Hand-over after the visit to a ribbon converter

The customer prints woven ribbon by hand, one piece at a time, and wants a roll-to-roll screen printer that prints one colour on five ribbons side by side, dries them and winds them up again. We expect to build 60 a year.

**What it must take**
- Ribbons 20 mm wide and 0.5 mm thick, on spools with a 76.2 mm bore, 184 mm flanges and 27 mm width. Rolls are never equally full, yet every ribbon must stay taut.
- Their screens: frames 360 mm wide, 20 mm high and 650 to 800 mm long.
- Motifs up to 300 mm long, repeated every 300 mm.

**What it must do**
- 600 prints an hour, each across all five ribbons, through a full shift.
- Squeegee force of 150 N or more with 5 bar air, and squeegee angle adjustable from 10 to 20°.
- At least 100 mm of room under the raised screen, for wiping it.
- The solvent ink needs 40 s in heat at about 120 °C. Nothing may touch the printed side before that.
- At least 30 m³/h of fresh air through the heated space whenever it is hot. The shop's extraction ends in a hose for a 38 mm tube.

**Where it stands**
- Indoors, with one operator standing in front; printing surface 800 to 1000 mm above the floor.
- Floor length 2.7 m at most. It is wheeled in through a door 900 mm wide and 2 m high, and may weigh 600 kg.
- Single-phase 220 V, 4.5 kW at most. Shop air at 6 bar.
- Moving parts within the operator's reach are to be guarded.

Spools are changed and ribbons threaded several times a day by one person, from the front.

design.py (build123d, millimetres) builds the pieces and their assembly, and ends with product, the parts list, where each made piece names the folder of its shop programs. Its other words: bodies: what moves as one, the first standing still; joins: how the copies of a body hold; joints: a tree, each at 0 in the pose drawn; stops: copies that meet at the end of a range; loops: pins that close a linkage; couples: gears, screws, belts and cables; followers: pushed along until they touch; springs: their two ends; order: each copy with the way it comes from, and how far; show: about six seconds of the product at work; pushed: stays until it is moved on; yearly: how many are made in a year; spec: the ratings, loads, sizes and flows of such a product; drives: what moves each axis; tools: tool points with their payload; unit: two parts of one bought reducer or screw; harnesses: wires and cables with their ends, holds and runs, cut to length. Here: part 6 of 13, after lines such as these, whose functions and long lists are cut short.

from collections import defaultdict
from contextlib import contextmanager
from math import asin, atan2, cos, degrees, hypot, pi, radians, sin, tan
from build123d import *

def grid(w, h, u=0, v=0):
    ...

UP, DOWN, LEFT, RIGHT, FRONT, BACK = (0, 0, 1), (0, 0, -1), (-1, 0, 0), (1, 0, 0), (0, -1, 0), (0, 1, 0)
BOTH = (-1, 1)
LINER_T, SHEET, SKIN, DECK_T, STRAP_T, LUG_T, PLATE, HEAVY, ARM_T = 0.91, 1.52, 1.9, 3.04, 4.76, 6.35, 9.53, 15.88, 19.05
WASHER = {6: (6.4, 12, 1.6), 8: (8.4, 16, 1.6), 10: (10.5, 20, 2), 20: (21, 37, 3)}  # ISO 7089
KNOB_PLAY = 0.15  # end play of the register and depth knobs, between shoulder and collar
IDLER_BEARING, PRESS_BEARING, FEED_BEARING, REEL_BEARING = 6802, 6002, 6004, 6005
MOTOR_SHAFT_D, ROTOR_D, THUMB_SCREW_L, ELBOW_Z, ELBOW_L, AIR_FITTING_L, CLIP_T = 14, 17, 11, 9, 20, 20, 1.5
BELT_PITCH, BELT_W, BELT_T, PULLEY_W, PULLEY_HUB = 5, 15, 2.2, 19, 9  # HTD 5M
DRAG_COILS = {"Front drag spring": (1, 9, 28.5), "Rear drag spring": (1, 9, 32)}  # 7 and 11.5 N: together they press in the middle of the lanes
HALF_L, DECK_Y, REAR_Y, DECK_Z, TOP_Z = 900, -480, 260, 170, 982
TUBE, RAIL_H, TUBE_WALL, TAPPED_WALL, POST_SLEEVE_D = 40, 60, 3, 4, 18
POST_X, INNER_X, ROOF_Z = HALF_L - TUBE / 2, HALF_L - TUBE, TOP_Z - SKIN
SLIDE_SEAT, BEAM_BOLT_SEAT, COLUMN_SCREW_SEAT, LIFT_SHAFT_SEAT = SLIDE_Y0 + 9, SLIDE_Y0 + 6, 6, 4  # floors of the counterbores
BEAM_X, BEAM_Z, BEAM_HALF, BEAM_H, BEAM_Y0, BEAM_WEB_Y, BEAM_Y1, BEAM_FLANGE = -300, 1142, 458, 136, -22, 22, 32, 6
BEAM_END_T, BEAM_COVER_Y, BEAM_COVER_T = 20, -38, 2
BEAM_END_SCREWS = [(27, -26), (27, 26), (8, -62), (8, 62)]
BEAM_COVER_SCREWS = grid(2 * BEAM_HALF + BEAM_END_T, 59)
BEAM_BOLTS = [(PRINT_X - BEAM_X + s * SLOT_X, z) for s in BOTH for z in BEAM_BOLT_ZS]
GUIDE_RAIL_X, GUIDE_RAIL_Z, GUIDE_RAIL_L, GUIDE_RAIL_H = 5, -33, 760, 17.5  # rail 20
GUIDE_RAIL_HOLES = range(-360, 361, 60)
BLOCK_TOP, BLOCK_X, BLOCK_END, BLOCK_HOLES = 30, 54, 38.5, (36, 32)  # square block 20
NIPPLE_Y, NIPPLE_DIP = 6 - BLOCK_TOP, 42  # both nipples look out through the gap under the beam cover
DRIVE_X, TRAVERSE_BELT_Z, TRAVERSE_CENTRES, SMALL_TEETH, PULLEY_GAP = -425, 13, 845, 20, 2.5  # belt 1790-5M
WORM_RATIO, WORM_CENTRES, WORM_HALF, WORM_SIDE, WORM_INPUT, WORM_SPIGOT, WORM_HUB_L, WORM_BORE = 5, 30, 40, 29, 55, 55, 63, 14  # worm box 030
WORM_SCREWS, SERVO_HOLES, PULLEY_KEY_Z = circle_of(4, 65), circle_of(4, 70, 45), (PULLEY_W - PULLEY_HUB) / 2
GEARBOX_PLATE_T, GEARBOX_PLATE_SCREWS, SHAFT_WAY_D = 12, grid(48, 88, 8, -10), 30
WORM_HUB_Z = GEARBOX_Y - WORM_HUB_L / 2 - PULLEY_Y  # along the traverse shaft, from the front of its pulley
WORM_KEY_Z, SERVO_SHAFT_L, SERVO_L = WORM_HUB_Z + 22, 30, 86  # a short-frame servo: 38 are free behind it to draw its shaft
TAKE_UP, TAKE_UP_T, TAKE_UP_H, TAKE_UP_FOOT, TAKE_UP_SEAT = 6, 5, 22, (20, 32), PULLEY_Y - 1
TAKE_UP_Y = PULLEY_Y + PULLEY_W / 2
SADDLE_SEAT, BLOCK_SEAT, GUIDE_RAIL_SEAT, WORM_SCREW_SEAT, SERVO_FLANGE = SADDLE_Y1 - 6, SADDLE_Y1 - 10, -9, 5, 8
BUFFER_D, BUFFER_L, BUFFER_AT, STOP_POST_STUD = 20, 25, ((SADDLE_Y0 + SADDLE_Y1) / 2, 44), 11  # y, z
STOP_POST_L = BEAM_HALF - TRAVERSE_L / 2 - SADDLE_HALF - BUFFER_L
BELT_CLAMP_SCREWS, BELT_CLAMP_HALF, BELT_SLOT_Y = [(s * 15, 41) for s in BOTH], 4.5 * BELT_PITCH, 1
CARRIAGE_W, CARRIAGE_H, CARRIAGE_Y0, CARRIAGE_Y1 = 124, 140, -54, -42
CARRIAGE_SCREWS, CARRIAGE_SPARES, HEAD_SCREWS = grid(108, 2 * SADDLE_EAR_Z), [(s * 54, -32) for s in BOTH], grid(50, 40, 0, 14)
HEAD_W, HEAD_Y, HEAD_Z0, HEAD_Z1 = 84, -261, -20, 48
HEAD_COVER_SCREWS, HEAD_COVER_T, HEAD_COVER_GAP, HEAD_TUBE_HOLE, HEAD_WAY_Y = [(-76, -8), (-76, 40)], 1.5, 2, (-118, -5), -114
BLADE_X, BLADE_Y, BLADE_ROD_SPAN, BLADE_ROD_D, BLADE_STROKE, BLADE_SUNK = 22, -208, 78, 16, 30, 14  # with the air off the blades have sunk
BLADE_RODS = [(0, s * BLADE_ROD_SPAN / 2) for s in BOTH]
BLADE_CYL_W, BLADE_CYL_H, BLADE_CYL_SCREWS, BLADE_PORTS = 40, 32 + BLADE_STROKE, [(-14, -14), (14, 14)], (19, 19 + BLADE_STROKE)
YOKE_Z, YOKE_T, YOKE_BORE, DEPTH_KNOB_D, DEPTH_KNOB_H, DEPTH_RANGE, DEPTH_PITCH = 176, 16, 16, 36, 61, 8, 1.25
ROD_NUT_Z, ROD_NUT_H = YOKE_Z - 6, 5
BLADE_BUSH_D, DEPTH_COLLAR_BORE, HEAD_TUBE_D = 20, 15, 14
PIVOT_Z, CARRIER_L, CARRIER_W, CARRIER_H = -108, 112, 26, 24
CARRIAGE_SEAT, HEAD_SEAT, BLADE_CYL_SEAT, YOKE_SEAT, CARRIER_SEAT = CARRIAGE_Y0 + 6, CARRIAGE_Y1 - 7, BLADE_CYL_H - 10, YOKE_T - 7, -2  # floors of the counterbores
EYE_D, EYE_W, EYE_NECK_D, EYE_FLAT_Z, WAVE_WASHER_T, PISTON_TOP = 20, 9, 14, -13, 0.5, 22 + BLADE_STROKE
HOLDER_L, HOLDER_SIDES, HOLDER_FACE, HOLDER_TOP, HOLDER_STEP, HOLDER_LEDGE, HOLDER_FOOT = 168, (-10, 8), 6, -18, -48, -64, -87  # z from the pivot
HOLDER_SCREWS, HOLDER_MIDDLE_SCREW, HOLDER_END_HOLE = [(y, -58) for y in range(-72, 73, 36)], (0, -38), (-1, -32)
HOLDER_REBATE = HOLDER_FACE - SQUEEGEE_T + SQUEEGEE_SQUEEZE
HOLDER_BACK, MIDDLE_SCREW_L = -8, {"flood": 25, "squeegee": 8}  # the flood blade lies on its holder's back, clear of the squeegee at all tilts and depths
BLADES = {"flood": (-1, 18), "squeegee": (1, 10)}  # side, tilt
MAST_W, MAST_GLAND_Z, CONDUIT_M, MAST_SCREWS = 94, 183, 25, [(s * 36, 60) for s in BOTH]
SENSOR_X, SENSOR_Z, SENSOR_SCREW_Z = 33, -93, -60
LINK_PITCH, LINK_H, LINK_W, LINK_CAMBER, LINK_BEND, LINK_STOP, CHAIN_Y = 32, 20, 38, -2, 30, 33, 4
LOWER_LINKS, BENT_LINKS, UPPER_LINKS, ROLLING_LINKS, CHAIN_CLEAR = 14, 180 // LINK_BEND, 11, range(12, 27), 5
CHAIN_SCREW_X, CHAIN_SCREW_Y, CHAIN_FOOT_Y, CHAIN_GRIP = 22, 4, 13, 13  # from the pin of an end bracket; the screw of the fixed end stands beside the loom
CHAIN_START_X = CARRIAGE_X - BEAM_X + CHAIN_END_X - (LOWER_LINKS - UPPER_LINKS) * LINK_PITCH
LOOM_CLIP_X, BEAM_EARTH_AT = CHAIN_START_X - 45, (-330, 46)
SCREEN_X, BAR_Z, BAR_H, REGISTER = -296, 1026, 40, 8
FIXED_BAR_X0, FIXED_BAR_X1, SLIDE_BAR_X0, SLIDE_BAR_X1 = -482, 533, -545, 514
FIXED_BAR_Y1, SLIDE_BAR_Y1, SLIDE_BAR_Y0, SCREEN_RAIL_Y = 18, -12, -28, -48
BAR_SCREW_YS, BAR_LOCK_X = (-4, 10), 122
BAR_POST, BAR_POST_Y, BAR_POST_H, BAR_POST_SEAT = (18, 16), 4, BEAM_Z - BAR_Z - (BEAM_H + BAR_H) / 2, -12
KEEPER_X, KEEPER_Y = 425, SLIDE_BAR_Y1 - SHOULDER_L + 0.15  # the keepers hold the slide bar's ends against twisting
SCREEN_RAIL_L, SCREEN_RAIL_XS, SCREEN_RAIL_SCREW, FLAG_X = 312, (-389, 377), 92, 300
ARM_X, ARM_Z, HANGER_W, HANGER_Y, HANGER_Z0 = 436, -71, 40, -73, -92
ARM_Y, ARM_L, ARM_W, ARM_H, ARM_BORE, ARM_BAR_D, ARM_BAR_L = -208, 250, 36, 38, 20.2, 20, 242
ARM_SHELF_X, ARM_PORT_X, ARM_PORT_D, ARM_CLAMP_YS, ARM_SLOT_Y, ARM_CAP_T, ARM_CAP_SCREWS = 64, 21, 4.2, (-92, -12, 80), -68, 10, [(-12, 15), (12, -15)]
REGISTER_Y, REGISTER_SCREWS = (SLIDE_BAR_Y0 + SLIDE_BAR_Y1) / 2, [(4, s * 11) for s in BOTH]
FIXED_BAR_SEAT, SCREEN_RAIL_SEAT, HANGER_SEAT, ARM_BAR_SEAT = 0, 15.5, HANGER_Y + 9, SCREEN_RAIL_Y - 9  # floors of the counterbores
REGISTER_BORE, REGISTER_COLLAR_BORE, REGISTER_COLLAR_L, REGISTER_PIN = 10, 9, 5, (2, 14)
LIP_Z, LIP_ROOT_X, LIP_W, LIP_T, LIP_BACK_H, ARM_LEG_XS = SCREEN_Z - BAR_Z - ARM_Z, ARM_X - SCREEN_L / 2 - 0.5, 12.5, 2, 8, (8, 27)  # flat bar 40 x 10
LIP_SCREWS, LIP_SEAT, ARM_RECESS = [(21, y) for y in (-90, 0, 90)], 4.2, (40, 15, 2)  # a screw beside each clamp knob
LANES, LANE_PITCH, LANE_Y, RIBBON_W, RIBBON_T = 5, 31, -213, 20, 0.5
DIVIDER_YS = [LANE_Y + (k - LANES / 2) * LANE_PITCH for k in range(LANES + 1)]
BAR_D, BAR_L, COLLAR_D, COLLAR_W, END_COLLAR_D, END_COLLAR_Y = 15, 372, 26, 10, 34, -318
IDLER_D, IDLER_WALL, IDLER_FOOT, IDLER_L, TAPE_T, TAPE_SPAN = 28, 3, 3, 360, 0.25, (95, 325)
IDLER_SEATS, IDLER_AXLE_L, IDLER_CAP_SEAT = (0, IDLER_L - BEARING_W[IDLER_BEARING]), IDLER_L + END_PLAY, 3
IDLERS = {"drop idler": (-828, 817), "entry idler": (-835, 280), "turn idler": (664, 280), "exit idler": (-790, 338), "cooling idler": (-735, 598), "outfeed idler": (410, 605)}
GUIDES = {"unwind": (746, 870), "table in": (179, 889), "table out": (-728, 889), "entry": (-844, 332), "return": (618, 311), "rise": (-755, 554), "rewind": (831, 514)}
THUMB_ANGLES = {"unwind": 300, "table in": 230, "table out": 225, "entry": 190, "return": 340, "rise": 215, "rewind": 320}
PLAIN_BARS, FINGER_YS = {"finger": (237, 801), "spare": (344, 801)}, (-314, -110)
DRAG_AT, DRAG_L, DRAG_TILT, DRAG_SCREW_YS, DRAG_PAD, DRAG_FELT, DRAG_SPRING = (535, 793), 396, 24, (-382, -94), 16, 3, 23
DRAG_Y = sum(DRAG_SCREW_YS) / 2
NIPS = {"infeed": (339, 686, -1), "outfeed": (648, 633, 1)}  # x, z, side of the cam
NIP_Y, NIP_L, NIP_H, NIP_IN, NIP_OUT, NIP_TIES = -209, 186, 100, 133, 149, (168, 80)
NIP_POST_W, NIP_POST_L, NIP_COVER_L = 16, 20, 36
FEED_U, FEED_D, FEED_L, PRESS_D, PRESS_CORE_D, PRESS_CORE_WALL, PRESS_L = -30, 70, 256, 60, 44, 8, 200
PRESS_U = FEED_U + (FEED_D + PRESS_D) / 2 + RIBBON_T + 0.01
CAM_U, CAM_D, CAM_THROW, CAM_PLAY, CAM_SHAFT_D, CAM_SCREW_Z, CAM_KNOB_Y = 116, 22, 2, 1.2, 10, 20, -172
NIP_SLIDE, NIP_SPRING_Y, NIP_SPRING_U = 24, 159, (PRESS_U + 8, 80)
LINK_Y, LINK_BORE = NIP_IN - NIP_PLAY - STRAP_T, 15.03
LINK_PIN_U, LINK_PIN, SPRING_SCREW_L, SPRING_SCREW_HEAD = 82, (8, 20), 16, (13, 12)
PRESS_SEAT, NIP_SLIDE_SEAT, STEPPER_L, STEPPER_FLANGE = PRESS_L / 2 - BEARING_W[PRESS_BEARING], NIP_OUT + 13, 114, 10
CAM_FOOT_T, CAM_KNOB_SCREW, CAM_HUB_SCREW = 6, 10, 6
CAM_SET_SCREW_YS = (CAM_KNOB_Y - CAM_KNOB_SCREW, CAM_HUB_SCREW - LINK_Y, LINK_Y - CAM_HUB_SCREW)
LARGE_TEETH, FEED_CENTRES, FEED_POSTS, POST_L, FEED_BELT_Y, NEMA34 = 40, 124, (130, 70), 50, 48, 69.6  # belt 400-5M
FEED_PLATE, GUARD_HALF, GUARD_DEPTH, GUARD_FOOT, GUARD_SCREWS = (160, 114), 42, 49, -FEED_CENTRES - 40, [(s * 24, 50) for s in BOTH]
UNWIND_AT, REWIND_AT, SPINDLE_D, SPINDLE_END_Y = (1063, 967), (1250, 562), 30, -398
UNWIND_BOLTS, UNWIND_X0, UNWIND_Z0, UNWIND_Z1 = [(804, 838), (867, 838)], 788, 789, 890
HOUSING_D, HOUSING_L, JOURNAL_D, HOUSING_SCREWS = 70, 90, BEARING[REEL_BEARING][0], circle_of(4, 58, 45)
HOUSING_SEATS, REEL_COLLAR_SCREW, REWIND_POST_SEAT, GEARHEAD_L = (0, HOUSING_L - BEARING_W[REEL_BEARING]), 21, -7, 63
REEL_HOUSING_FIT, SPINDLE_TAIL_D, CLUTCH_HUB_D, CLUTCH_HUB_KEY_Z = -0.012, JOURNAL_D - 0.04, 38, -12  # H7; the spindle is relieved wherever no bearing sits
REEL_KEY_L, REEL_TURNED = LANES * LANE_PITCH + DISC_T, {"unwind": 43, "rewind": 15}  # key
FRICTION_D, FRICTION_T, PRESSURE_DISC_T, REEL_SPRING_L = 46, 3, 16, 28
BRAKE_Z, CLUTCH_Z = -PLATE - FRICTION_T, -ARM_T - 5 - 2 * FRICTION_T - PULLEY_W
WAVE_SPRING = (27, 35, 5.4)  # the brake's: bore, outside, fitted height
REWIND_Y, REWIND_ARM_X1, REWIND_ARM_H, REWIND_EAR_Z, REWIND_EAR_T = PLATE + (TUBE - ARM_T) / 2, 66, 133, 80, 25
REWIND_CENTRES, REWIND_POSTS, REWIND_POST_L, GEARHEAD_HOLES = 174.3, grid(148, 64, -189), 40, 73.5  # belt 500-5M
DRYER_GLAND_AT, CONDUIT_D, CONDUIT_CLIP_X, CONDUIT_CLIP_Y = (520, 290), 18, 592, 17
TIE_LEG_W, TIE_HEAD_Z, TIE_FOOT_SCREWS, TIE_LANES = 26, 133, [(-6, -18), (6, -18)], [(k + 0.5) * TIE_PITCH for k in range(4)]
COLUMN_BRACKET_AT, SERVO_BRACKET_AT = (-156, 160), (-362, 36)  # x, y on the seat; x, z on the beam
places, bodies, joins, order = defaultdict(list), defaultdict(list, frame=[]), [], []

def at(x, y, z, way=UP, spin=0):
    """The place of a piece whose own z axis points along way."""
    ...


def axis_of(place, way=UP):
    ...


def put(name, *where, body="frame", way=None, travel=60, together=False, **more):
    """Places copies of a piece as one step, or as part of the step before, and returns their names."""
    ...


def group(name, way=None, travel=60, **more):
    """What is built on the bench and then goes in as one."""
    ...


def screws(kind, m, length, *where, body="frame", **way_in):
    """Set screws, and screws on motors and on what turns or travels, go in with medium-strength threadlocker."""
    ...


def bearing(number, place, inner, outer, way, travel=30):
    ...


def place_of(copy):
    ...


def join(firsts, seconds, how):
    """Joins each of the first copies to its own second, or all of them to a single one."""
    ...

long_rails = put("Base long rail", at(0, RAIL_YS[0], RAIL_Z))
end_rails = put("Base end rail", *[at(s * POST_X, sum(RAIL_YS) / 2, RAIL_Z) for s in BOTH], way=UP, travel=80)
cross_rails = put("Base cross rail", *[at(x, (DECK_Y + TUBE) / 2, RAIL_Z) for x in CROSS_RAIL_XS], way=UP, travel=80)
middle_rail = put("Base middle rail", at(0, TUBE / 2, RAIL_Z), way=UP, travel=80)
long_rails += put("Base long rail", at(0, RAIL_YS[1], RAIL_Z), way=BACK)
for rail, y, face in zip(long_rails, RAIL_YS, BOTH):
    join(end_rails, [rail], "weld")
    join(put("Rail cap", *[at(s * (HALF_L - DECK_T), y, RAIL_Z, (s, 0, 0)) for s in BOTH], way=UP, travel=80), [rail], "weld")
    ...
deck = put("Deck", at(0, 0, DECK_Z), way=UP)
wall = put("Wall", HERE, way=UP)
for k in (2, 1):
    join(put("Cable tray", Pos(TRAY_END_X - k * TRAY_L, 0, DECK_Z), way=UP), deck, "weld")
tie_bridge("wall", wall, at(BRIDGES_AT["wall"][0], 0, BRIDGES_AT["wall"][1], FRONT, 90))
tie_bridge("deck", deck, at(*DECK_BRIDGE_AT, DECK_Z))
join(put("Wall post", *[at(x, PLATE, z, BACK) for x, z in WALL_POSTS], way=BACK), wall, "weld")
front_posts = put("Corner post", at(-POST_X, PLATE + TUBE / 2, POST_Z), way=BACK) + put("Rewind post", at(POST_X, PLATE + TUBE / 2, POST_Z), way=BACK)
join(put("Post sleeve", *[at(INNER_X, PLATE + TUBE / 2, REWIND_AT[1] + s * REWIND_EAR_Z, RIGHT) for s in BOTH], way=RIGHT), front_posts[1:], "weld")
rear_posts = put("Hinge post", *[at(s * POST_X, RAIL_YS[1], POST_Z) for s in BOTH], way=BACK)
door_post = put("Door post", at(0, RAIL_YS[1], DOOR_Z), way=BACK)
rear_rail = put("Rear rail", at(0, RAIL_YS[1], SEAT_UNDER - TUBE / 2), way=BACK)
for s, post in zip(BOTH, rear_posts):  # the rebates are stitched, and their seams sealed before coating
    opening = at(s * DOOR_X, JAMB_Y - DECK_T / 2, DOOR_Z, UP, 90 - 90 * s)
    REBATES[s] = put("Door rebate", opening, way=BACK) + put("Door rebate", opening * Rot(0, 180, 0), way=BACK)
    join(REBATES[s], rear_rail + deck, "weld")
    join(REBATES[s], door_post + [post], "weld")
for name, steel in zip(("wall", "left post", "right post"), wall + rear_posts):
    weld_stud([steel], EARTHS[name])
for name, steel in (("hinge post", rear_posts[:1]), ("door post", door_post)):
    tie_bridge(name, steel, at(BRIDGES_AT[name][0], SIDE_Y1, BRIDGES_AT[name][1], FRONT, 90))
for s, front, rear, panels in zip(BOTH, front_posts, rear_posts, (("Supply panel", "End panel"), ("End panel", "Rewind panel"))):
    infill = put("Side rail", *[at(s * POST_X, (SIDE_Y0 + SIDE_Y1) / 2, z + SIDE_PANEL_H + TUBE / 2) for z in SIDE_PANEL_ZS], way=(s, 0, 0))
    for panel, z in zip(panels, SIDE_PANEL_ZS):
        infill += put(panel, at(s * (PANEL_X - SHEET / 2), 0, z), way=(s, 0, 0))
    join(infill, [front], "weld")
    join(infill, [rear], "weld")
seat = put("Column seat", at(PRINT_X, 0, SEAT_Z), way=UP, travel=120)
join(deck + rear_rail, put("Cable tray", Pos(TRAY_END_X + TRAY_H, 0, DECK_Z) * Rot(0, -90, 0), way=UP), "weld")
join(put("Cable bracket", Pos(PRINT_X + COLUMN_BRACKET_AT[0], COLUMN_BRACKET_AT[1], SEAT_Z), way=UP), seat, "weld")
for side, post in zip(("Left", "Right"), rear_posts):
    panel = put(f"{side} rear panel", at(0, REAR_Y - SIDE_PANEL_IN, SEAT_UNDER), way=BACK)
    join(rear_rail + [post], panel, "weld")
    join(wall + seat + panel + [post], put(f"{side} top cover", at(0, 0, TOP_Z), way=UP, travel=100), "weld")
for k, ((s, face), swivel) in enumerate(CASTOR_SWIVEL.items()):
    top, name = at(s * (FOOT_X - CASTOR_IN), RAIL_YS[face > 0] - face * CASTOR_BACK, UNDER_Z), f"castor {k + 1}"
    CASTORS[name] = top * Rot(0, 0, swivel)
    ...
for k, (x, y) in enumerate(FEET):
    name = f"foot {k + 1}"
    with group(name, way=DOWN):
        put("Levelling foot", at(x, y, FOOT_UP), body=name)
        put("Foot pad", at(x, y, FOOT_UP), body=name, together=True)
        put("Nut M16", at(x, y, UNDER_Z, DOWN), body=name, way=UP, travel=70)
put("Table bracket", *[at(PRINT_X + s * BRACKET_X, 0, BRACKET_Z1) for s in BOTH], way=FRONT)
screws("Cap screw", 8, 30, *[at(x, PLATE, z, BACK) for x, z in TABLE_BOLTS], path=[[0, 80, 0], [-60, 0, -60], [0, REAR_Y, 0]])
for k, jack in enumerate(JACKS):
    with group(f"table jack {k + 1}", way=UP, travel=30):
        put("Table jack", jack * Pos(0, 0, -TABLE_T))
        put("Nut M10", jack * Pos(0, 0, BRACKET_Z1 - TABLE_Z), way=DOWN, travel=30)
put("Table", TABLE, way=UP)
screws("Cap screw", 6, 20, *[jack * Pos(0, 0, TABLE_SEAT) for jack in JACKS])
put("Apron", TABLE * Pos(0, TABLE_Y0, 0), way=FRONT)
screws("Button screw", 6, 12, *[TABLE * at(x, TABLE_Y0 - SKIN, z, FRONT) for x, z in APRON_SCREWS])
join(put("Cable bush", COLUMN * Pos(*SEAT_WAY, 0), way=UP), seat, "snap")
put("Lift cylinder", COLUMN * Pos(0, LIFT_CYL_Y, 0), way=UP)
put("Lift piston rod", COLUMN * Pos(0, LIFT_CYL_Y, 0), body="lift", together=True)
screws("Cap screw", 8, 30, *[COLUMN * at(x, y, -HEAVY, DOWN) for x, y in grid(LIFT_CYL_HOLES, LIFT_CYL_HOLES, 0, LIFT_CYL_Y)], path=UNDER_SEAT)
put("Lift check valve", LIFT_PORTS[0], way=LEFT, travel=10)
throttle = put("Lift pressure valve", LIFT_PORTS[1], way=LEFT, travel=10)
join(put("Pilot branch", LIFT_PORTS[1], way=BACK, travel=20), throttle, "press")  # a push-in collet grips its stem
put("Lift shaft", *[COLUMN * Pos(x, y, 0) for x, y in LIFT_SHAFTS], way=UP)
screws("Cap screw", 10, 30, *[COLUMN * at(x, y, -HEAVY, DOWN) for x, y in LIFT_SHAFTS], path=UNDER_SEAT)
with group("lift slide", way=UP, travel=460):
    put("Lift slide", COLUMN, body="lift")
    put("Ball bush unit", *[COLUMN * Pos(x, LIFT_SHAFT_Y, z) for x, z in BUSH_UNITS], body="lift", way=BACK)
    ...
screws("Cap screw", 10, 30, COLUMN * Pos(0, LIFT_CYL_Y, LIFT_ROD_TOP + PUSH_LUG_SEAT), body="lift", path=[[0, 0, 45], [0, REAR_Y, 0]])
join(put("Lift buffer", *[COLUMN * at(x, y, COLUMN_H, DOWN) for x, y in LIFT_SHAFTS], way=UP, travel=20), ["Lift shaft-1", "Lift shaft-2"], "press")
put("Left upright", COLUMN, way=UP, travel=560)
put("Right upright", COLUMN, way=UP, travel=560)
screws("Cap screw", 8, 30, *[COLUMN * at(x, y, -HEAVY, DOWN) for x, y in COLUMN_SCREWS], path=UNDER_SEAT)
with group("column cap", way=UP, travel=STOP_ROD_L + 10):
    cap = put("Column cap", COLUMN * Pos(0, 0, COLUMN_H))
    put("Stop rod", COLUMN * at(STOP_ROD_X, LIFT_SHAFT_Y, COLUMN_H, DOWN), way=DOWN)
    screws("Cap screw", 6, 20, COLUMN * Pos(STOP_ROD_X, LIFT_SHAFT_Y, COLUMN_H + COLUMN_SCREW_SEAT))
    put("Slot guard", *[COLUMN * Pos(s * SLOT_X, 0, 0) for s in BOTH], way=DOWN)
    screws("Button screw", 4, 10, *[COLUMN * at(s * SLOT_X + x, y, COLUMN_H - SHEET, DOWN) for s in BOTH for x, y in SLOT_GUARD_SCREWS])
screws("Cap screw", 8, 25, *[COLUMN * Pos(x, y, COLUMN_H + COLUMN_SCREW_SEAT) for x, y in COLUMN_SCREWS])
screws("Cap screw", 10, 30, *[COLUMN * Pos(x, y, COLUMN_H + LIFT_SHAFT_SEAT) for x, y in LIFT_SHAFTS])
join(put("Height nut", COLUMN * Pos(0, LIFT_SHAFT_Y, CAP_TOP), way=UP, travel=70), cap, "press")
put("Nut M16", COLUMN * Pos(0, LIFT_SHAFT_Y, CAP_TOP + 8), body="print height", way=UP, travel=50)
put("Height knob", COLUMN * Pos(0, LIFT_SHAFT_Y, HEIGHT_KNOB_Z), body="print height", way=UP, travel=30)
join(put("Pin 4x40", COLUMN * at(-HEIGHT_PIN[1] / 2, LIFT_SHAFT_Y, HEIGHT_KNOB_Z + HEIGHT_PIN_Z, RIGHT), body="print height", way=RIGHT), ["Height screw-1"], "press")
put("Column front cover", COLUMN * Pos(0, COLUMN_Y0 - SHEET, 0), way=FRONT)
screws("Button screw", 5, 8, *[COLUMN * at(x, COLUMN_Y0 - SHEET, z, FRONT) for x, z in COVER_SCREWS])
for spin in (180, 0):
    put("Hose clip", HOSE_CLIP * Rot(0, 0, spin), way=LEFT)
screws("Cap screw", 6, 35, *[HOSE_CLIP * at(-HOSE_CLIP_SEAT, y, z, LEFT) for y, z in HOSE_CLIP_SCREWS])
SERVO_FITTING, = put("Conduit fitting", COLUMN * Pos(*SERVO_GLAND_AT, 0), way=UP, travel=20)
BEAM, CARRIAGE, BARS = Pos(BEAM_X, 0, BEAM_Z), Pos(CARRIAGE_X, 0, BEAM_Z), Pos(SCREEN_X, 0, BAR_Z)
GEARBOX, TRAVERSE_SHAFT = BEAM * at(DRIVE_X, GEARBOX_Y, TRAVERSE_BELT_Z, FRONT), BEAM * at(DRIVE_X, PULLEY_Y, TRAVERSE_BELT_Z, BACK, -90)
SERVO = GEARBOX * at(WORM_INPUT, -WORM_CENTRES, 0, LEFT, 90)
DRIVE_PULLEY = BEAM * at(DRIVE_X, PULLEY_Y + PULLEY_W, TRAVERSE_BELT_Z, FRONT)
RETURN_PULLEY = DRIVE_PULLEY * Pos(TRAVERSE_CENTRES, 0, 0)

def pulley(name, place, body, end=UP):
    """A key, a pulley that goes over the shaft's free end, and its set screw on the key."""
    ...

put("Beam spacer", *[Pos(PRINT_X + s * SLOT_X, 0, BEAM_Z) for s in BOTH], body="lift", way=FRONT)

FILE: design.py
with group("beam", way=FRONT, travel=200):
    put("Beam", BEAM, body="lift")
    put("Guide rail", BEAM * Pos(GUIDE_RAIL_X, BEAM_WEB_Y, GUIDE_RAIL_Z), body="lift", way=FRONT)
    screws("Cap screw", 5, 16, *[BEAM * at(GUIDE_RAIL_X + x, BEAM_WEB_Y + GUIDE_RAIL_SEAT, GUIDE_RAIL_Z, FRONT) for x in GUIDE_RAIL_HOLES], body="lift")
    for s in BOTH:
        put("Guide block", CARRIAGE * Pos(s * BLOCK_X, BEAM_WEB_Y, GUIDE_RAIL_Z) * Rot(0, 90 - 90 * s, 0), body="traverse", way=RIGHT, travel=720)
        nipple = CARRIAGE * at(s * (BLOCK_X + BLOCK_END), BEAM_WEB_Y + NIPPLE_Y, GUIDE_RAIL_Z, (s, 0, 0), 180 + s * NIPPLE_DIP)
        put("Grease nipple", nipple, body="traverse", way=(s, 0, 0), travel=10)
    with group("traverse drive", way=BACK):
        put("Worm box", GEARBOX, body="lift")
        put("Worm wheel", TRAVERSE_SHAFT * Pos(0, 0, WORM_HUB_Z + WORM_HUB_L / 2), body="drive pulley", together=True)
        put("Worm", SERVO, body="traverse motor", together=True)
        put("Traverse servo", SERVO, body="lift", way=RIGHT)
        put("Traverse servo shaft", SERVO, body="traverse motor", together=True)
        screws("Cap screw", 5, 16, *[SERVO * at(x, y, -SERVO_FLANGE, DOWN) for x, y in SERVO_HOLES], body="lift")
        put("Gearbox plate", GEARBOX * Pos(0, 0, WORM_SIDE), body="lift", way=FRONT)
        screws("Cap screw", 6, 16, *[GEARBOX * Pos(u, v, WORM_SIDE + WORM_SCREW_SEAT) for u, v in WORM_SCREWS], body="lift")
        with group("traverse shaft", way=FRONT, travel=80):
            put("Traverse shaft", TRAVERSE_SHAFT, body="drive pulley")
            put("Key 5x5", TRAVERSE_SHAFT * Pos(0, WORM_BORE / 2, WORM_KEY_Z), body="drive pulley", way=axis_of(TRAVERSE_SHAFT, BACK), travel=10)
        end = TRAVERSE_SHAFT * Pos(0, 0, WORM_HUB_Z + WORM_HUB_L)
        put("Shaft end plate", end, body="drive pulley", way=BACK, travel=20)
        screws("Cap screw", 6, 16, end * Pos(0, 0, STRAP_T), body="drive pulley")
    screws("Cap screw", 6, 20, *[BEAM * at(DRIVE_X + u, BEAM_WEB_Y, TRAVERSE_BELT_Z + v, FRONT) for u, v in GEARBOX_PLATE_SCREWS], body="lift")
    pulley("Motor pulley", TRAVERSE_SHAFT, "drive pulley", DOWN)
    put("Return pulley hub", RETURN_PULLEY, body="lift", way=FRONT)
    put("Return pulley", RETURN_PULLEY, body="return pulley", together=True)
    put("Traverse belt", DRIVE_PULLEY, body="lift", in_place="wound")  # each belt is endless, and goes over its pulleys with the take-up slack
    idler = BEAM * Pos(DRIVE_X + TRAVERSE_CENTRES, 0, TRAVERSE_BELT_Z)
    put("Tension block", idler, body="lift", way=FRONT)
    screws("Cap screw", 8, 50, idler * at(0, TAKE_UP_SEAT - TAKE_UP_T, 0, FRONT), body="lift")
    put("Wide washer", idler * at(0, BEAM_Y1, 0, BACK), body="lift", way=BACK, travel=20)
    put("Lock nut M8", idler * at(0, BEAM_Y1 + DECK_T, 0, BACK), body="lift", way=BACK, travel=20)
    put("Belt clamp", CARRIAGE, body="traverse", way=FRONT)
    put("Saddle", CARRIAGE, body="traverse", way=FRONT)
    screws("Cap screw", 5, 16, *[CARRIAGE * at(x, BLOCK_SEAT, z, FRONT) for s in BOTH for x, z in grid(*BLOCK_HOLES, s * BLOCK_X, GUIDE_RAIL_Z)], body="traverse")
    screws("Cap screw", 5, 16, *[CARRIAGE * at(x, SADDLE_SEAT, z, FRONT) for x, z in BELT_CLAMP_SCREWS], body="traverse")
    for s, plate in zip(BOTH, ("Beam end plate", "Tension end plate")):
        foot = BEAM * at(s * BEAM_HALF, *BUFFER_AT, (-s, 0, 0))
        with group(plate.lower(), way=(s, 0, 0), travel=120):
            put(plate, BEAM * Pos(s * (BEAM_HALF + BEAM_END_T / 2), 0, 0), body="lift")
            put("Stop post", foot, body="lift", way=axis_of(foot), travel=20)
            put("Buffer", foot * Pos(0, 0, STOP_POST_L), body="lift", way=axis_of(foot), travel=20)
        screws("Button screw", 5, 30, *[BEAM * at(s * (BEAM_HALF + BEAM_END_T), y, z, (s, 0, 0)) for y, z in BEAM_END_SCREWS], body="lift")
    take_up = BEAM * at(BEAM_HALF + BEAM_END_T, TAKE_UP_Y, TRAVERSE_BELT_Z, RIGHT)
    put("Washer M6", take_up, body="lift", way=RIGHT, travel=20)
    screws("Cap screw", 6, 35, take_up * Pos(0, 0, WASHER[6][2]), body="lift")  # its tip stays 1 off the belt at the end of the take-up
    put("Fixed bar", BARS, body="lift", way=DOWN)
    put("Bar post", BARS * Pos(0, BAR_POST_Y, BAR_H / 2), body="lift", way=FRONT)
    screws("Cap screw", 6, 70, BARS * at(0, BAR_POST_Y, BAR_POST_SEAT, DOWN), body="lift")
    screws("Set screw", 5, 6, BARS * at(0, BAR_POST_Y - 9, (BAR_H + BAR_POST_H) / 2, FRONT), body="lift")
    screws("Cap screw", 6, 35, *[at(BEAM_X + s * (BEAM_HALF + BEAM_END_T / 2), y, BAR_Z + FIXED_BAR_SEAT, DOWN) for s in BOTH for y in BAR_SCREW_YS], body="lift")
    put("Beam cover", BEAM, body="lift", way=FRONT)
    screws("Button screw", 4, 10, *[BEAM * at(x, BEAM_COVER_Y, z, FRONT) for x, z in BEAM_COVER_SCREWS], body="lift")
    put("Conduit clip", BEAM * at(LOOM_CLIP_X, CHAIN_Y, BEAM_H / 2, UP, 180), body="lift", way=UP)
    screws("Button screw", 5, 8, BEAM * Pos(LOOM_CLIP_X, CHAIN_Y - CONDUIT_CLIP_Y, BEAM_H / 2 + CLIP_T), body="lift")
    SERVO_BRACKET, = put("Cable bracket", BEAM * Pos(SERVO_BRACKET_AT[0], BEAM_Y1, SERVO_BRACKET_AT[1]) * Rot(-90, 0, 0), body="lift", way=BACK)
    screws("Button screw", 4, 10, *[place_of(SERVO_BRACKET) * Pos(u, v, DECK_T) for u, v in TIE_FOOT_SCREWS], body="lift")
screws("Cap screw", 8, 30, *[BEAM * at(x, BEAM_BOLT_SEAT, z, BACK) for x, z in BEAM_BOLTS], body="lift")

# ---- Screen holder
X_KNOB = BARS * at(FIXED_BAR_X1 + ARM_CAP_T, REGISTER_Y, 0, RIGHT)
ARMS = {"left": BARS * Pos(-ARM_X, ARM_Y, ARM_Z), "right": BARS * Pos(ARM_X, ARM_Y, ARM_Z)}


def register_knob(place, body):
    knob = put("Register knob", place, body=body, way=axis_of(place))
    collar = place * at(0, 0, -ARM_CAP_T - KNOB_PLAY, DOWN)
    join(put("Register collar", collar, body=body, way=axis_of(collar), travel=40), knob, "press")
    join(put("Pin 2x14", collar * at(0, -REGISTER_PIN[1] / 2, REGISTER_COLLAR_L / 2, BACK), body=body, way=axis_of(collar, BACK), travel=20), knob, "press")


put("Slide bar", BARS, body="screen x", way=FRONT)
put("Wing knob", *[BARS * at(s * BAR_LOCK_X, SLIDE_BAR_Y0, 0, FRONT) for s in BOTH], body="lift", way=FRONT)
put("Shoulder screw", *[BARS * at(s * KEEPER_X, SLIDE_BAR_Y1, 0, FRONT) for s in BOTH], body="lift", way=FRONT)
with group("length register", way=RIGHT):
    put("Register block", BARS * Pos(FIXED_BAR_X1, 0, 0), body="lift")
    register_knob(X_KNOB, "x knob")
screws("Button screw", 5, 20, *[BARS * at(FIXED_BAR_X1 + ARM_CAP_T, y, z, RIGHT) for y, z in REGISTER_SCREWS], body="lift")
for s, x, (side, arm) in zip(BOTH, SCREEN_RAIL_XS, ARMS.items()):
    out, hanger, flag = (s, 0, 0), BARS * Pos(s * ARM_X, 0, 0), BARS * Pos(s * FLAG_X, SCREEN_RAIL_Y, 0)
    put("Screen rail", BARS * Pos(x, SCREEN_RAIL_Y, 0), body="screen x", way=FRONT)
    screws("Cap screw", 5, 16, *[BARS * at(x + k * SCREEN_RAIL_SCREW, SCREEN_RAIL_Y + SCREEN_RAIL_SEAT, 0, FRONT) for k in BOTH], body="screen x")
    put("Slot nut M5", flag, body="screen x", way=out, travel=280)
    put("Slot nut M8", hanger * Pos(0, SCREEN_RAIL_Y, 0), body="screen x", way=out, travel=140)
    put("Stroke flag", flag, body="screen x", way=FRONT)
    screws("Button screw", 5, 25, flag * at(0, -HEAVY, 0, FRONT), body="screen x")
    with group(f"{side} hanger", way=FRONT):
        put("Arm hanger", hanger, body="screen x")
        put("Arm bar", hanger * at(0, HANGER_Y, ARM_Z, FRONT), body="screen x", way=FRONT)
        screws("Cap screw", 8, 25, hanger * at(0, ARM_BAR_SEAT, ARM_Z, BACK), body="screen x")
    screws("Cap screw", 8, 25, hanger * at(0, HANGER_SEAT, 0, FRONT), body="screen x")
    with group(f"{side} arm", way=FRONT, travel=260):
        lip = arm * at(0, 0, LIP_Z, UP, 90 + 90 * s)
        put(f"{side.title()} screen arm", arm, body="screen y")
        put("Screen lip", lip, body="screen y", way=DOWN)
        screws("Cap screw", 6, 16, *[lip * at(u, y, LIP_SEAT, DOWN) for u, y in LIP_SCREWS], body="screen y")
    screws("Cap screw", 4, 12, arm * at(s * (ARM_BAR_D - 0.05) / 2, ARM_SLOT_Y, 0, out), body="screen x")
    cap = arm * at(0, -ARM_L / 2, 0, FRONT)
    with group(f"{side} cross register", way=FRONT):
        put("Arm cap", cap, body="screen y")
        register_knob(cap * Pos(0, 0, ARM_CAP_T), f"{side} y knob")
    screws("Button screw", 4, 25, *[cap * Pos(u, v, ARM_CAP_T) for u, v in ARM_CAP_SCREWS], body="screen y")
    put("Arm lock knob", arm * at(s * ((ARM_BAR_D - 0.05) / 2 + 22), 0, 0, out), body="screen y", way=out, travel=20)

# ---- Carriage and blades
with group("carriage", way=FRONT, travel=400):
    put("Head block", CARRIAGE, body="traverse")
    for z, way in ((HEAD_Z0, DOWN), (HEAD_Z1 - 20, UP)):
        join(put("Rod bush", *[CARRIAGE * Pos(s * BLADE_X, BLADE_Y + y, z) for s in BOTH for _, y in BLADE_RODS], body="traverse", way=way, travel=30), ["Head block-1"], "press")
    put("Carriage plate", CARRIAGE, body="traverse", way=BACK)
    screws("Cap screw", 6, 20, *[CARRIAGE * at(x, HEAD_SEAT, z, BACK) for x, z in HEAD_SCREWS], body="traverse")
    put("Head cover", CARRIAGE, body="traverse", way=FRONT, travel=220)
    for s in BOTH:
        screws("Button screw", 5, 8, *[CARRIAGE * at(s * (HEAD_W / 2 + HEAD_COVER_T), y, z, (s, 0, 0)) for y, z in HEAD_COVER_SCREWS], body="traverse")
        join(put("Head grommet", CARRIAGE * at(s * (HEAD_W / 2 + HEAD_COVER_T), *HEAD_TUBE_HOLE, (s, 0, 0)), body="traverse", way=(s, 0, 0), travel=20), ["Head block-1"], "press")
    put("Chain mast", CARRIAGE, body="traverse", way=UP)
    screws("Button screw", 4, 10, *[CARRIAGE * at(x, CARRIAGE_Y0 - SKIN, z, FRONT) for x, z in MAST_SCREWS], body="traverse")
    MAST_FITTING, = put("Conduit fitting", CARRIAGE * at(0, CARRIAGE_Y0 - SKIN, MAST_GLAND_Z, FRONT), body="traverse", way=FRONT, travel=20)
    put("Conduit nut", CARRIAGE * at(0, CARRIAGE_Y0, MAST_GLAND_Z, BACK), body="traverse", way=BACK, travel=12)
    put("Stroke sensor", *[CARRIAGE * Pos(s * SENSOR_X, CARRIAGE_Y0, SENSOR_Z) for s in BOTH], body="traverse", way=FRONT, travel=20)
    screws("Cap screw", 4, 12, *[CARRIAGE * at(s * SENSOR_X, CARRIAGE_Y0 - 4, SENSOR_SCREW_Z, FRONT) for s in BOTH], body="traverse")
    for blade, (s, tilt) in BLADES.items():
        axis, yoke = CARRIAGE * Pos(s * BLADE_X, BLADE_Y, 0), blade + " yoke"
        cylinder = axis * at(0, 0, HEAD_Z1, UP, 90 - 90 * s)
        put("Blade cylinder", cylinder, body="traverse", way=UP)
        put("Blade piston rod", cylinder, body=blade, together=True)
        screws("Cap screw", 4, 60, *[cylinder * Pos(x, y, BLADE_CYL_SEAT) for x, y in BLADE_CYL_SCREWS], body="traverse")
        put("Blade throttle", *[axis * at(s * BLADE_CYL_W / 2, 0, HEAD_Z1 + z, (s, 0, 0)) for z in BLADE_PORTS], body="traverse", way=(s, 0, 0), travel=10)
        put("Rod nut", axis * at(0, 0, ROD_NUT_Z, DOWN), body=blade + " lock", way=UP)
        with group(blade + " rods", way=DOWN, travel=220):
            put("Blade carrier", axis * Pos(0, 0, PIVOT_Z), body=yoke)
            put("Blade rod", *[axis * Pos(x, y, PIVOT_Z + CARRIER_H / 2) for x, y in BLADE_RODS], body=yoke, way=UP)
            screws("Cap screw", 6, 25, *[axis * at(x, y, PIVOT_Z + CARRIER_SEAT, DOWN) for x, y in BLADE_RODS], body=yoke)
        collar = axis * at(0, 0, YOKE_Z, DOWN, 90 - 90 * s)
        put("Depth collar", collar, body=blade + " depth", way=UP)
        put("Yoke", axis * Pos(0, 0, YOKE_Z), body=yoke, way=UP)
        screws("Cap screw", 6, 20, *[axis * Pos(x, y, YOKE_Z + YOKE_SEAT) for x, y in BLADE_RODS], body=yoke)
        join(put("Depth knob", axis * Pos(0, 0, YOKE_Z + YOKE_T + KNOB_PLAY), body=blade + " depth", way=UP), bodies[blade + " depth"][:1], "press")
        screws("Set screw", 3, 4, collar * at((DEPTH_COLLAR_BORE + 0.02) / 2 + 4, 0, 3, RIGHT), body=blade + " depth")
    for blade, (s, tilt) in BLADES.items():
        axis, yoke = CARRIAGE * Pos(s * BLADE_X, BLADE_Y, 0), blade + " yoke"
        holder = axis * Pos(0, 0, PIVOT_Z) * Rot(0, -tilt, 0)
        face, swung = holder * Pos(HOLDER_FACE, 0, 0), blade + " tilt"
        with group(blade + " holder", way=axis_of(holder, DOWN), travel=40):
            bar = put(f"{blade.title()} holder", holder, body=swung)
            screws("Button screw", 5, MIDDLE_SCREW_L[blade], holder * at(HOLDER_SIDES[1], *HOLDER_MIDDLE_SCREW, RIGHT), body=swung)
            join(put("Eye pin", *[holder * Pos(0, k * (CARRIER_L / 2 + EYE_W / 2), 0) for k in BOTH], body=swung, way=axis_of(holder), travel=25), bar, "press")
            if blade == "squeegee":
                squeegee = put("Squeegee", face, body=swung, way=axis_of(holder, RIGHT))
                join(put("Blade strip", face, body=swung, way=axis_of(holder, RIGHT)), squeegee, "clamp")
                screws("Button screw", 5, 20, *[face * at(5, y, z, RIGHT) for y, z in HOLDER_SCREWS], body=swung)
            else:
                screws("Button screw", 5, 20, *[holder * at(HOLDER_REBATE, y, z, RIGHT) for y, z in HOLDER_SCREWS[1::2]], body=swung)
                put("Flood blade", holder * Pos(HOLDER_BACK - SHEET, 0, 0), body=swung, way=axis_of(holder, LEFT))
                put("Nut M5", *[holder * at(HOLDER_BACK - SHEET, y, z, LEFT) for y, z in HOLDER_SCREWS[1::2]], body=swung, way=axis_of(holder, LEFT), travel=20)
        put("Wave washer M8", axis * at(0, -CARRIER_L / 2 - EYE_W, PIVOT_Z, FRONT), body=yoke, way=FRONT, travel=10)
        screws("Cap screw", 8, 20, axis * at(0, -CARRIER_L / 2 - EYE_W - WAVE_WASHER_T, PIVOT_Z, FRONT), body=yoke)  # the knob holds the tilt while it is set; this screw locks it, at 25 Nm
        put("Tilt knob", axis * at(0, CARRIER_L / 2 + EYE_W, PIVOT_Z, BACK), body=yoke, way=BACK, travel=22)
screws("Cap screw", 5, 16, *[CARRIAGE * at(x, CARRIAGE_SEAT, z, FRONT) for x, z in CARRIAGE_SCREWS], body="traverse")

# ---- Cable chain: each link starts at the pin of the one before


def chain_bend(k, rolled=0):
    """The angle at pin k when the bend has rolled on by so many links."""
    return LINK_BEND * (0 <= k - LOWER_LINKS - rolled < BENT_LINKS)


pin = BEAM * Pos(CHAIN_START_X, CHAIN_Y, (BEAM_H + LINK_H) / 2)
chain_body, CHAIN_HINGES, LINK_BODIES = "lift", [], []
link = put("Chain fixed end", pin, body=chain_body, way=UP)
for k in range(LOWER_LINKS + BENT_LINKS - 1 + UPPER_LINKS):
    pin *= Rot(0, -chain_bend(k), 0)
    if k in ROLLING_LINKS:
        CHAIN_HINGES.append((k, chain_body, pin.position))
        chain_body = f"chain {k + 1}"
    link, before = put("Chain link", pin, body=chain_body, in_place="opened"), link
    LINK_BODIES.append(chain_body)
    if k not in ROLLING_LINKS:
        join(link, before, "linked")
    pin *= Pos(LINK_PITCH, 0, 0)
put("Chain moving end", pin, body="traverse", in_place="opened")
screws("Cap screw", 4, 12, BEAM * Pos(CHAIN_START_X - CHAIN_SCREW_X, CHAIN_Y + CHAIN_FOOT_Y, BEAM_H / 2 + 2), body="lift")
screws("Button screw", 4, 10, pin * at(CHAIN_SCREW_X, CHAIN_SCREW_Y, -LINK_H / 2 - CHAIN_CLEAR - SKIN, DOWN), body="traverse")

# ---- Guide bars and idlers


def wall_screws(*points):
    screws("Cap screw", 8, 25, *[at(x, PLATE, z, BACK) for x, z in points], path=[[0, 80, 0], [6, 0, -70], [0, REAR_Y, 0]])


def collars(name, x, z, ys, angle, travel=BAR_L):
    rings = [at(x, y, z, FRONT, angle) for y in ys]
    names = put(name, *rings, way=FRONT, travel=travel)
    put("Thumb screw", *[ring * at(BAR_D / 2 + THUMB_SCREW_L, 0, 0, RIGHT) for ring in rings], way=axis_of(rings[0], RIGHT), travel=12)
    return names, rings


put("Guide bar", *[at(x, 0, z, FRONT) for x, z in (GUIDES | PLAIN_BARS).values()], way=FRONT)
wall_screws(*(GUIDES | PLAIN_BARS).values())
for name, (x, z) in GUIDES.items():
    collars("Lane collar", x, z, DIVIDER_YS, THUMB_ANGLES[name])
    collars("End collar", x, z, [END_COLLAR_Y], THUMB_ANGLES[name])
collars("End collar", *PLAIN_BARS["spare"], [-12], 90)
finger_collars, rings = collars("End collar", *PLAIN_BARS["finger"], FINGER_YS, 82)
join(put("Guide finger", *[ring * at(-END_COLLAR_D / 2, 0, 0, LEFT) for ring in rings], way=axis_of(rings[0], LEFT), travel=12), finger_collars, "glue")  # retaining compound
for name, (x, z) in IDLERS.items():
    root = at(x, -IDLER_FOOT, z, FRONT)
    put("Idler foot", at(x, 0, z, FRONT), way=FRONT)
    put("Idler axle", root, way=FRONT)
    wall_screws((x, z))
    with group(name, way=FRONT, travel=BAR_L):
        tube = put("Idler tube", root, body=name)
        join(put("Idler tape", root * Pos(0, 0, TAPE_SPAN[0]), body=name, in_place="wound"), tube, "glue")
        for along, way in zip(IDLER_SEATS, (BACK, FRONT)):
            join(bearing(IDLER_BEARING, root * Pos(0, 0, along), "frame", name, way)[1], tube, "press")
    put("Idler cap", root * Pos(0, 0, IDLER_AXLE_L), way=FRONT)
    screws("Cap screw", 6, 16, root * Pos(0, 0, IDLER_AXLE_L + IDLER_CAP_SEAT))

# ---- Felt drag, which keeps the ribbons taut ahead of the first nip
DRAG = Pos(DRAG_AT[0], 0, DRAG_AT[1]) * Rot(0, -DRAG_TILT, 0)
PAD_Z = BAR_D / 2 + RIBBON_T + DRAG_FELT
put("Drag bar", DRAG * at(0, 0, 0, FRONT), way=FRONT)
wall_screws(DRAG_AT)
with group("drag pad", way=axis_of(DRAG), travel=30):
    drag_pad = put("Drag pad", DRAG * Pos(0, DRAG_Y, PAD_Z), body="drag")
    join(put("Drag bush", *[DRAG * Pos(0, y, PAD_Z) for y in DRAG_SCREW_YS], body="drag", way=axis_of(DRAG)), drag_pad, "glue")  # retaining compound
    join(put("Drag felt", DRAG * Pos(0, DRAG_Y, PAD_Z), body="drag", way=axis_of(DRAG, DOWN)), drag_pad, "glue")
    put("Drag lift knob", DRAG * Pos(0, DRAG_Y, PAD_Z + DRAG_PAD), body="drag", way=axis_of(DRAG))
    for name, y in zip(DRAG_COILS, DRAG_SCREW_YS):
        put(name, DRAG * Pos(0, y, PAD_Z + DRAG_PAD), way=axis_of(DRAG))
    put("Drag knob", *[DRAG * Pos(0, y, PAD_Z + DRAG_PAD + DRAG_SPRING) for y in DRAG_SCREW_YS], way=axis_of(DRAG))

# ---- Nips and their drives
NIP_PLACES = {name: Pos(x, NIP_Y, z) * Rot(0, 90 - 90 * hand, 0) for name, (x, z, hand) in NIPS.items()}
for name, nip in NIP_PLACES.items():
    x, z, hand = NIPS[name]
    gap, rubber, cam = name + " gap", name + " rubber", name + " cam"
    ends, outward = ((nip, BACK), (nip * Rot(180, 0, 0), FRONT)), (hand, 0, 0)
    with group(name + " nip", way=FRONT, travel=80):
        plates = put("Nip plate", nip)
        put("Tie bar", *[nip * at(u, NIP_IN, v, FRONT) for u, v in grid(*NIP_TIES)], way=FRONT)
        collars("Lane collar", x - hand * NIP_TIES[0] / 2, z + NIP_TIES[1] / 2, DIVIDER_YS, 90 + 100 * hand)
        with group(name + " roller", way=FRONT, travel=150):
            roller = put("Feed roller", at(x + hand * FEED_U, NIP_Y, z, BACK), body=name)
            races = [bearing(FEED_BEARING, end * at(FEED_U, NIP_IN, 0, BACK), name, "frame", way, 150) for end, way in ends]
        with group(rubber, way=FRONT):
            core = put("Pressure core", nip * at(PRESS_U, 0, 0, BACK), body=rubber)
            join(put("Pressure cover", nip * at(PRESS_U, 0, 0, BACK), body=rubber, way=FRONT, travel=PRESS_L + 10), core, "overmould")  # cast in place, not slid on
            put("Pressure axle", nip * at(PRESS_U, 0, 0, BACK), body=gap, way=FRONT, travel=300)
            for end, way in ends:
                join(bearing(PRESS_BEARING, end * at(PRESS_U, PRESS_SEAT, 0, BACK), gap, rubber, way, 60)[1], core, "press")
                put("Axle sleeve", end * at(PRESS_U, PRESS_L / 2, 0, BACK), body=gap, way=way)
                put("Release link", end * Pos(PRESS_U, LINK_Y, 0), body=gap, way=way)
        plates += put("Nip plate", ends[1][0], way=FRONT)
        for (inner, outer), plate, (end, way) in zip(races, plates, ends):
            join(inner, roller, "press")
            join(outer, [plate], "press")
            join(put("Pin 8x20", end * at(LINK_PIN_U, NIP_OUT - 2, 0, FRONT), way=way, travel=25), [plate], "press")
            put("Nip slide", end * Pos(PRESS_U, 0, 0), body=gap, way=way)
            screws("Cap screw", 6, 35, end * at(PRESS_U, NIP_SLIDE_SEAT, 0, BACK), body=gap)
        put("Nip front post", *[ends[1][0] * Pos(s * NIP_TIES[0] / 2, NIP_OUT, 0) for s in BOTH], way=FRONT)
        screws("Cap screw", 8, 50, *[nip * at(u, -NIP_OUT - NIP_POST_L, v, FRONT) for u, v in grid(*NIP_TIES)])
        put("Nip spacer", *[nip * Pos(s * NIP_TIES[0] / 2, NIP_OUT, 0) for s in BOTH], way=BACK)
    screws("Cap screw", 8, 100, *[at(u, PLATE, v, BACK) for u, v in grid(*NIP_TIES, x, z)])
    put("Nip spring", *[end * at(NIP_SPRING_U[0], NIP_SPRING_Y, 0, RIGHT) for end, _ in ends], way=outward, travel=55)
    put("Spring screw", *[end * at(NIP_SPRING_U[1] + SPRING_SCREW_L, NIP_SPRING_Y, 0, RIGHT) for end, _ in ends], way=outward, travel=26)
    for end, way in ends:
        put("Release cam", end * at(CAM_U, LINK_Y, 0, BACK), body=cam, way=axis_of(end, FRONT), travel=20)
    put("Cam bearing", *[end * Pos(CAM_U, 0, 0) for end, _ in ends], way=outward)
    screws("Cap screw", 5, 16, *[end * at(NIP_L / 2 + CAM_FOOT_T, (NIP_IN + NIP_OUT) / 2, s * CAM_SCREW_Z, RIGHT) for end, _ in ends for s in BOTH])
    put("Cam shaft", nip * at(CAM_U, 0, 0, BACK), body=cam, way=FRONT, travel=320)
    put("Cam knob", nip * at(CAM_U, CAM_KNOB_Y, 0, FRONT), body=cam, way=FRONT)
    put("Cam knob cap", nip * at(CAM_U, CAM_KNOB_Y, 0, FRONT), body=cam, together=True)
    screws("Set screw", 5, 6, *[nip * at(CAM_U, y, -10, DOWN) for y in CAM_SET_SCREW_YS], body=cam)
    put("Nip top cover", at(x, NIP_Y, z + NIP_H / 2), way=UP, travel=10)
    screws("Button screw", 4, 6, *[at(x + s * NIP_TIES[0] / 2, (NIP_OUT + NIP_Y) / 2, z + NIP_H / 2 + SHEET) for s in BOTH])
    put(f"{name.title()} nip cover", at(x, NIP_Y - NIP_OUT - NIP_COVER_L, z), way=FRONT)
    screws("Button screw", 4, 6, *[at(x + s * NIP_TIES[0] / 2, NIP_Y - NIP_OUT - NIP_POST_L / 2, z - NIP_H / 2 - SHEET, DOWN) for s in BOTH])
    wheel, motor = at(x + hand * FEED_U, FEED_BELT_Y, z, FRONT), at(x + hand * FEED_U, PLATE + POST_L + LUG_T, z - FEED_CENTRES, FRONT)
    join(put("Shaft seal", at(x + hand * FEED_U, PLATE, z, BACK), body=name, way=BACK), roller, "press")
    pulley("Roller pulley", wheel, name, DOWN)
    with group(name + " motor", way=BACK, travel=260):
        put("Feed motor plate", motor)
        put("Feed stepper", motor, way=BACK)
        put("Feed stepper shaft", motor, body=name + " motor", together=True)
        screws("Cap screw", 5, 16, *[motor * at(u, v, -STEPPER_FLANGE, DOWN) for u, v in grid(NEMA34, NEMA34)])
        pulley("Motor pulley", wheel * Pos(0, -FEED_CENTRES, 0), name + " motor")
    screws("Cap screw", 8, 20, *[motor * at(u, v, 0, DOWN) for u, v in grid(*FEED_POSTS)])
    put("Feed belt", wheel * Rot(0, 0, -90), in_place="wound")
    put("Feed belt guard", at(x + hand * FEED_U, motor.position.Y + SHEET, z, UP, 180), path=[[0, 0, 100], [0, REAR_Y, 0]])
    screws("Button screw", 4, 6, *[motor * at(u, v, -SHEET, DOWN) for u, v in GUARD_SCREWS])

# ---- Reels
REELS = {"unwind": at(UNWIND_AT[0], -PLATE, UNWIND_AT[1], FRONT), "rewind": at(REWIND_AT[0], REWIND_Y, REWIND_AT[1], FRONT)}
CLUTCH_PULLEY = REELS["rewind"] * Pos(0, 0, CLUTCH_Z + FRICTION_T)
GEARMOTOR = REELS["rewind"] * Pos(-REWIND_CENTRES, 0, -ARM_T - REWIND_POST_L - LUG_T)
SPRING_STACKS = {"unwind": {"Wave spring": WAVE_SPRING[2], "Wide washer": DECK_T, "Lock nut M8": 0}, "rewind": {"Reel spring": REEL_SPRING_L, "Washer M20": WASHER[20][2], "Lock nut M20": 0}}
put("Unwind bracket", REELS["unwind"], way=FRONT)
put("Washer M10", *[at(x, -PLATE, z, FRONT) for x, z in UNWIND_BOLTS], way=FRONT)
screws("Hex bolt", 10, 20, *[at(x, -PLATE - WASHER[10][2], z, FRONT) for x, z in UNWIND_BOLTS])
put("Rewind arm", REELS["rewind"], way=RIGHT)
screws("Cap screw", 10, 80, *[at(HALF_L + REWIND_EAR_T, PLATE + TUBE / 2, REWIND_AT[1] + s * REWIND_EAR_Z, RIGHT) for s in BOTH])
put("Nut M10", *[at(INNER_X, PLATE + TUBE / 2, REWIND_AT[1] + s * REWIND_EAR_Z, LEFT) for s in BOTH], way=LEFT, travel=20)

for (name, reel), disc_z in zip(REELS.items(), (BRAKE_Z, CLUTCH_Z)):
    keyed = reel * Rot(0, 0, REEL_TURNED[name])
    with group(name + " spindle", way=FRONT, travel=140):
        axle = put(f"{name.title()} spindle", keyed, body=name)
        join(bearing(REEL_BEARING, reel * Pos(0, 0, HOUSING_SEATS[1]), name, "frame", BACK, 230)[0], axle, "press")  # each bearing is pressed on by its inner ring
        put("Spindle housing", reel, way=BACK, travel=230)
        put("Bearing spacer", reel, body=name, way=BACK, travel=230)
        join(bearing(REEL_BEARING, reel * Pos(0, 0, HOUSING_SEATS[0]), name, "frame", BACK, 150)[0], axle, "press")
        if name == "rewind":
            put("Spindle key", keyed * Pos(0, JOURNAL_D / 2, CLUTCH_HUB_KEY_Z), body=name, way=axis_of(keyed, BACK), travel=10)
    screws("Cap screw", 6, 25, *[reel * at(u, v, -PLATE, DOWN) for u, v in HOUSING_SCREWS])
    if name == "rewind":  # the pulley slips between two friction washers
        put("Clutch hub", keyed * Rot(0, 0, 90), body=name, way=BACK, travel=140)
        put("Friction washer", CLUTCH_PULLEY * Pos(0, 0, PULLEY_W), body=name, way=BACK, travel=120)
        put("Clutch pulley", CLUTCH_PULLEY, body=name, way=BACK, travel=120)
    put("Friction washer", reel * Pos(0, 0, disc_z), body=name, way=BACK, travel=90)
    put("Spindle key", keyed * Pos(0, JOURNAL_D / 2, disc_z - PRESSURE_DISC_T / 2), body=name, path=[axis_of(keyed, (0, 5, 0)), [0, 90, 0]])
    put("Pressure disc", keyed * at(0, 0, disc_z, UP, 90), body=name, way=BACK, travel=90)
    stack = reel * at(0, 0, disc_z - PRESSURE_DISC_T, DOWN)
    for part, high in SPRING_STACKS[name].items():  # the lock nut sets the spring, and is not drawn tight
        put(part, stack, body=name, way=BACK, travel=70)
        stack *= Pos(0, 0, high)
with group("rewind motor", way=BACK):
    put("Rewind motor plate", GEARMOTOR)
    put("Rewind gearmotor", GEARMOTOR, way=BACK)
    put("Rewind gearmotor shaft", GEARMOTOR, body="rewind motor", together=True)
    screws("Cap screw", 6, 70, *[GEARMOTOR * at(u, v, -GEARHEAD_L, DOWN) for u, v in grid(GEARHEAD_HOLES, GEARHEAD_HOLES)])
    pulley("Motor pulley", CLUTCH_PULLEY * Pos(-REWIND_CENTRES, 0, 0), "rewind motor")
    put("Rewind motor post", *[REELS["rewind"] * at(u, v, -ARM_T, DOWN) for u, v in REWIND_POSTS], way=FRONT)
    slots = [GEARMOTOR * at(u + REWIND_CENTRES, v, 0, DOWN) for u, v in REWIND_POSTS]
    put("Washer M6", *slots, way=BACK, travel=20)
    screws("Cap screw", 6, 20, *[slot * Pos(0, 0, WASHER[6][2]) for slot in slots])
